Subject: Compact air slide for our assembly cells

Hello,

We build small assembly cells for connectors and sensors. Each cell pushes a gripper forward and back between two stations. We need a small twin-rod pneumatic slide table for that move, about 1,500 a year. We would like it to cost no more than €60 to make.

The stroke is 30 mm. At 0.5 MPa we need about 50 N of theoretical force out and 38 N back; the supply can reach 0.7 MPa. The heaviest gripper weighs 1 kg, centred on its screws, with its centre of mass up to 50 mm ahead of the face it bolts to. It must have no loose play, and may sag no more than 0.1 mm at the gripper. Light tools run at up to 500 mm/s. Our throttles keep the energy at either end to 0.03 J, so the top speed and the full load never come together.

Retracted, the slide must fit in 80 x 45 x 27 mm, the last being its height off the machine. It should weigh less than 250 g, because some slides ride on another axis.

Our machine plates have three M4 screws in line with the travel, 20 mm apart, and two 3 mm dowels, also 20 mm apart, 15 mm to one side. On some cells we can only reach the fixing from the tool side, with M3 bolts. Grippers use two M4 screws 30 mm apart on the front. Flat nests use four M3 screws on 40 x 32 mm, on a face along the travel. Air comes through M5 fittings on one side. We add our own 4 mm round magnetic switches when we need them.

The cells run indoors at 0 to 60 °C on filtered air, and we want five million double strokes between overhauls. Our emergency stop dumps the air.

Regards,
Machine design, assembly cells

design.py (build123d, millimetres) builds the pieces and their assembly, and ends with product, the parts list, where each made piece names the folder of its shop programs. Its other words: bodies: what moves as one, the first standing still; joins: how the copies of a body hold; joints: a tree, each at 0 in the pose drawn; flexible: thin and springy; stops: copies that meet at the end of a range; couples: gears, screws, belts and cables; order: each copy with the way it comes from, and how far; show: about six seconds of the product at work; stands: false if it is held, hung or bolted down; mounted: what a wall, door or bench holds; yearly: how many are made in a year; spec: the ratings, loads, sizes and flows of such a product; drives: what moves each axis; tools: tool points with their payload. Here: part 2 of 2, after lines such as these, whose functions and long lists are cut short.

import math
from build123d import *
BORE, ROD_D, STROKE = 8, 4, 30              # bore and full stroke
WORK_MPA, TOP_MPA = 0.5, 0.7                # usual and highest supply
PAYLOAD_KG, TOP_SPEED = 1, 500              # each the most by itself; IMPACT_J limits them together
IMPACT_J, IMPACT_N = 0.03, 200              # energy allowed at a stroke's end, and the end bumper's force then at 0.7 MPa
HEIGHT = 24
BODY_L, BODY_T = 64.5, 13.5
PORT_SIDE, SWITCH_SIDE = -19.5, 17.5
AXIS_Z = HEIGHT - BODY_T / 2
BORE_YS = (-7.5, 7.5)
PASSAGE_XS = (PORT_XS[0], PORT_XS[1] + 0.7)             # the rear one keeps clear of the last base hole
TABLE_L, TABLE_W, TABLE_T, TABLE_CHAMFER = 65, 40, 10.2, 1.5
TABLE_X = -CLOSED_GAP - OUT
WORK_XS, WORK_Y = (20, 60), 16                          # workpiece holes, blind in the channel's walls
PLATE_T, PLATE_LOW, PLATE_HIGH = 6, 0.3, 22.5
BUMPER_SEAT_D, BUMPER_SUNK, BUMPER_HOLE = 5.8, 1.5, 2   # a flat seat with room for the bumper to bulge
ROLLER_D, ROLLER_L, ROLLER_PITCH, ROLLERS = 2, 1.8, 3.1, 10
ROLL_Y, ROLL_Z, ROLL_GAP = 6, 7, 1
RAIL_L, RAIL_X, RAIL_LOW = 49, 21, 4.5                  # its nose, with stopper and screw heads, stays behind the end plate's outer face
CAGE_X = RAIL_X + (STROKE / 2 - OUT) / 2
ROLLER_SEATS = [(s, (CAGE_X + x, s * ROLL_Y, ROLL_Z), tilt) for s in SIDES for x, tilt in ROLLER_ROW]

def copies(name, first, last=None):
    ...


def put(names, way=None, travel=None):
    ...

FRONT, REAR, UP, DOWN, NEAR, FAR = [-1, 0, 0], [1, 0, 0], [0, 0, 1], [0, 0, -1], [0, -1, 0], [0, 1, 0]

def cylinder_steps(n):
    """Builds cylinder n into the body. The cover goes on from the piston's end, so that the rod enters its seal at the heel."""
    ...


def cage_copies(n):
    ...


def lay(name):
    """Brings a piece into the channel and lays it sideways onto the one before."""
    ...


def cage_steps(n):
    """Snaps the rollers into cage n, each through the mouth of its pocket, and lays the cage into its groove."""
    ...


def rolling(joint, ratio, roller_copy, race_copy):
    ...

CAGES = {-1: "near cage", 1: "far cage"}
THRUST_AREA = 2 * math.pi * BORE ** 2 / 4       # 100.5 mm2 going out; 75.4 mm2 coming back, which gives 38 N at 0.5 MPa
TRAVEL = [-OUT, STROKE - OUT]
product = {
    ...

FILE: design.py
    "bodies": {
        "body": ["Body-1"],
        "table": ["Table-1", "End plate-1", "End bumper-1", "Ring magnet-1", "Magnet pad-1", *copies("Plate pin", 1, 2), *copies("Guide screw", 1, 6),
                  *copies("Preload screw", 1, 3), *copies("Guide stopper", 1, 4), *copies("Stopper screw", 5, 8),
                  *[f"{name}-{n}" for n in (1, 2) for name in ("Outer guide", "Plate screw", "Rod", "Joint collar", "Joint bush",
                                                               "Rod bumper", "Magnet holder", "Piston", "Piston seal")]],
        "near cage": ["Roller cage-1"],
        "far cage": ["Roller cage-2"],
        **{f"roller {k}": [f"Roller-{k}"] for k in range(1, 2 * ROLLERS + 1)},
    },
    "joins": [
        ["Label-1", "Body-1", "glue"],
        ["End bumper-1", "End plate-1", "snap"],
        *[[f"Plate pin-{n}", "Table-1", "press"] for n in (1, 2)],
        *[[f"Rod bumper-{n}", f"Rod-{n}", "press"] for n in (1, 2)],        # stretched on, and captive between cover and holder
    ],
    "joints": [
        {"name": "stroke", "type": "slide", "on": "body", "moves": "table", "at": [RAIL_X, 0, ROLL_Z], "axis": FRONT, "range": TRAVEL},
        *[{"name": name, "type": "slide", "on": "body", "moves": name, "at": [CAGE_X, s * ROLL_Y, ROLL_Z], "axis": FRONT, "range": [t / 2 for t in TRAVEL]}
          for s, name in CAGES.items()],
        *[{"name": f"roller {k}", "type": "hinge", "on": CAGES[s], "moves": f"roller {k}", "at": middle,
           "axis": [0, -s * math.sin(math.radians(tilt)), s * math.cos(math.radians(tilt))]} for k, (s, middle, tilt) in enumerate(ROLLER_SEATS, 1)],
    ],
    "stops": [
        {"joint": "stroke", "at": TRAVEL[0], "between": ["End bumper-1", "Body-1"]},
        *[{"joint": "stroke", "at": TRAVEL[1], "between": [f"Rod bumper-{n}", f"Rod cover-{n}"]} for n in (1, 2)],
    ],
    # The preload screws press the far guide in with 100 N, which squeezes both rows of rollers; its own screws then clamp it.
    # Rollers and grooves are coated with lithium-soap grease, NLGI 2, before the guide is stacked.
    # Each cage goes half as far as the table. If it creeps, a stopper pushes it back with 14 N at the stroke's end.
    "couples": [
        *[rolling(name, 0.5, cage_copies(n)[1], f"Outer guide-{n}") for n, name in enumerate(CAGES.values(), 1)],
        *[rolling(f"roller {k}", math.degrees(1 / ROLLER_D), f"Roller-{k}", "Centre rail-1") for k in range(1, 2 * ROLLERS + 1)],
    ],
    # Supply: filtered air at 0.15 to 0.7 MPa from the host's 5/2 valve; the rear port drives out, the front port back.
    # There are no electrics: the two switch grooves are empty, and the host's emergency stop dumps the air.
    # The gap at the end plate closes with up to 53 N, so the host guards it.
    # The host's exhaust throttles keep the impact within IMPACT_J: 230 mm/s with the full payload, 500 mm/s with 0.13 kg.
    # Both pistons drive. Rated and peak are the push at 0.5 and 0.7 MPa; the pull is 38 and 53 N
    "drives": [{"joint": "stroke", "by": ["Body-1", "Piston-1"], "rated": round(THRUST_AREA * WORK_MPA), "peak": round(THRUST_AREA * TOP_MPA), "speed": TOP_SPEED}],
    "tools": [{"on": "Table-1", "at": [TABLE_X + sum(WORK_XS) / 2, 0, 0], "payload_kg": PAYLOAD_KG}],
    # The guide is stacked in the table as that lies on its port side, each piece resting in or on the groove below.
    # The preload screws press the stack against the near wall, which aligns it, before the guides are screwed down.
    "order": [
        put("Body-1"), *cylinder_steps(1), *cylinder_steps(2),
        {"group": "table", "steps": [
            put("Table-1"), put(copies("Plate pin", 1, 2), FRONT, 5),
            lay("Outer guide-1"), *cage_steps(1), lay("Centre rail-1"), *cage_steps(2), put("Outer guide-2", REAR, 62),
            put(copies("Preload screw", 1, 3), FAR, 9), put(copies("Guide screw", 1, 6), DOWN, 10),
            put("Rail stopper-1", FRONT, 18), put(copies("Stopper screw", 1, 2), FRONT, 21),
            put("Rail stopper-2", REAR, 5), put(copies("Stopper screw", 3, 4), REAR, 9),
            put(copies("Guide stopper", 1, 2), FRONT, 12), put(copies("Stopper screw", 5, 6), FRONT, 15),
            put(copies("Guide stopper", 3, 4), REAR, 4), put(copies("Stopper screw", 7, 8), REAR, 8)]},
        put("Pin-1", DOWN, 5), put("@table", DOWN, 8), put(copies("Rail screw", 1, 2), UP, 19),
        {"group": "plate", "steps": [put("End plate-1"), put("End bumper-1", REAR, 7)]},
        put("@plate", FRONT, 8), put(copies("Plate screw", 1, 2), FRONT, 13), put(copies("Joint bush", 1, 2), FRONT, 8),
        put("Label-1", NEAR, 5),
    ],
    "show": [{"move": {"stroke": at}, "seconds": seconds} for at, seconds in ((TRAVEL[0], 0.8), (TRAVEL[1], 1.2), (TRAVEL[0], 1.2), (TRAVEL[1], 1), (TRAVEL[0], 1), (0, 0.8))],
    "stands": False,
    "mounted": ["Body-1"],
    "spec": {
        "size": [BODY_L - TABLE_X + PLATE_T, TABLE_W, HEIGHT],
        "grams": 190,
        "mates": [["Body-1", "M5"], ["Body-1", "M4"], ["End plate-1", "M4"], ["Table-1", "M3"]],
        "work": [{"drive": "stroke", "by": "fluid", "out": "stroke", "travel": STROKE, "newtons": 38, "rated": round(THRUST_AREA * WORK_MPA)}],
        "impact_joules": IMPACT_J,
        "loads": [{"on": "Table-1", "newtons": round(9.81 * PAYLOAD_KG), "way": DOWN}, {"in": "Body-1", "bar": 10 * TOP_MPA},
                  {"on": "End plate-1", "newtons": IMPACT_N, "way": FRONT, "at": [TABLE_X - BUMPER_SUNK, 0, AXIS_Z]}],
        "flows": [{"of": "air", "bar": 10 * TOP_MPA, "in": [x, PORT_SIDE + 1, AXIS_Z], "out": [x, BORE_YS[1] - 3, AXIS_Z], "bore": 1.5} for x in PASSAGE_XS],
    },
}
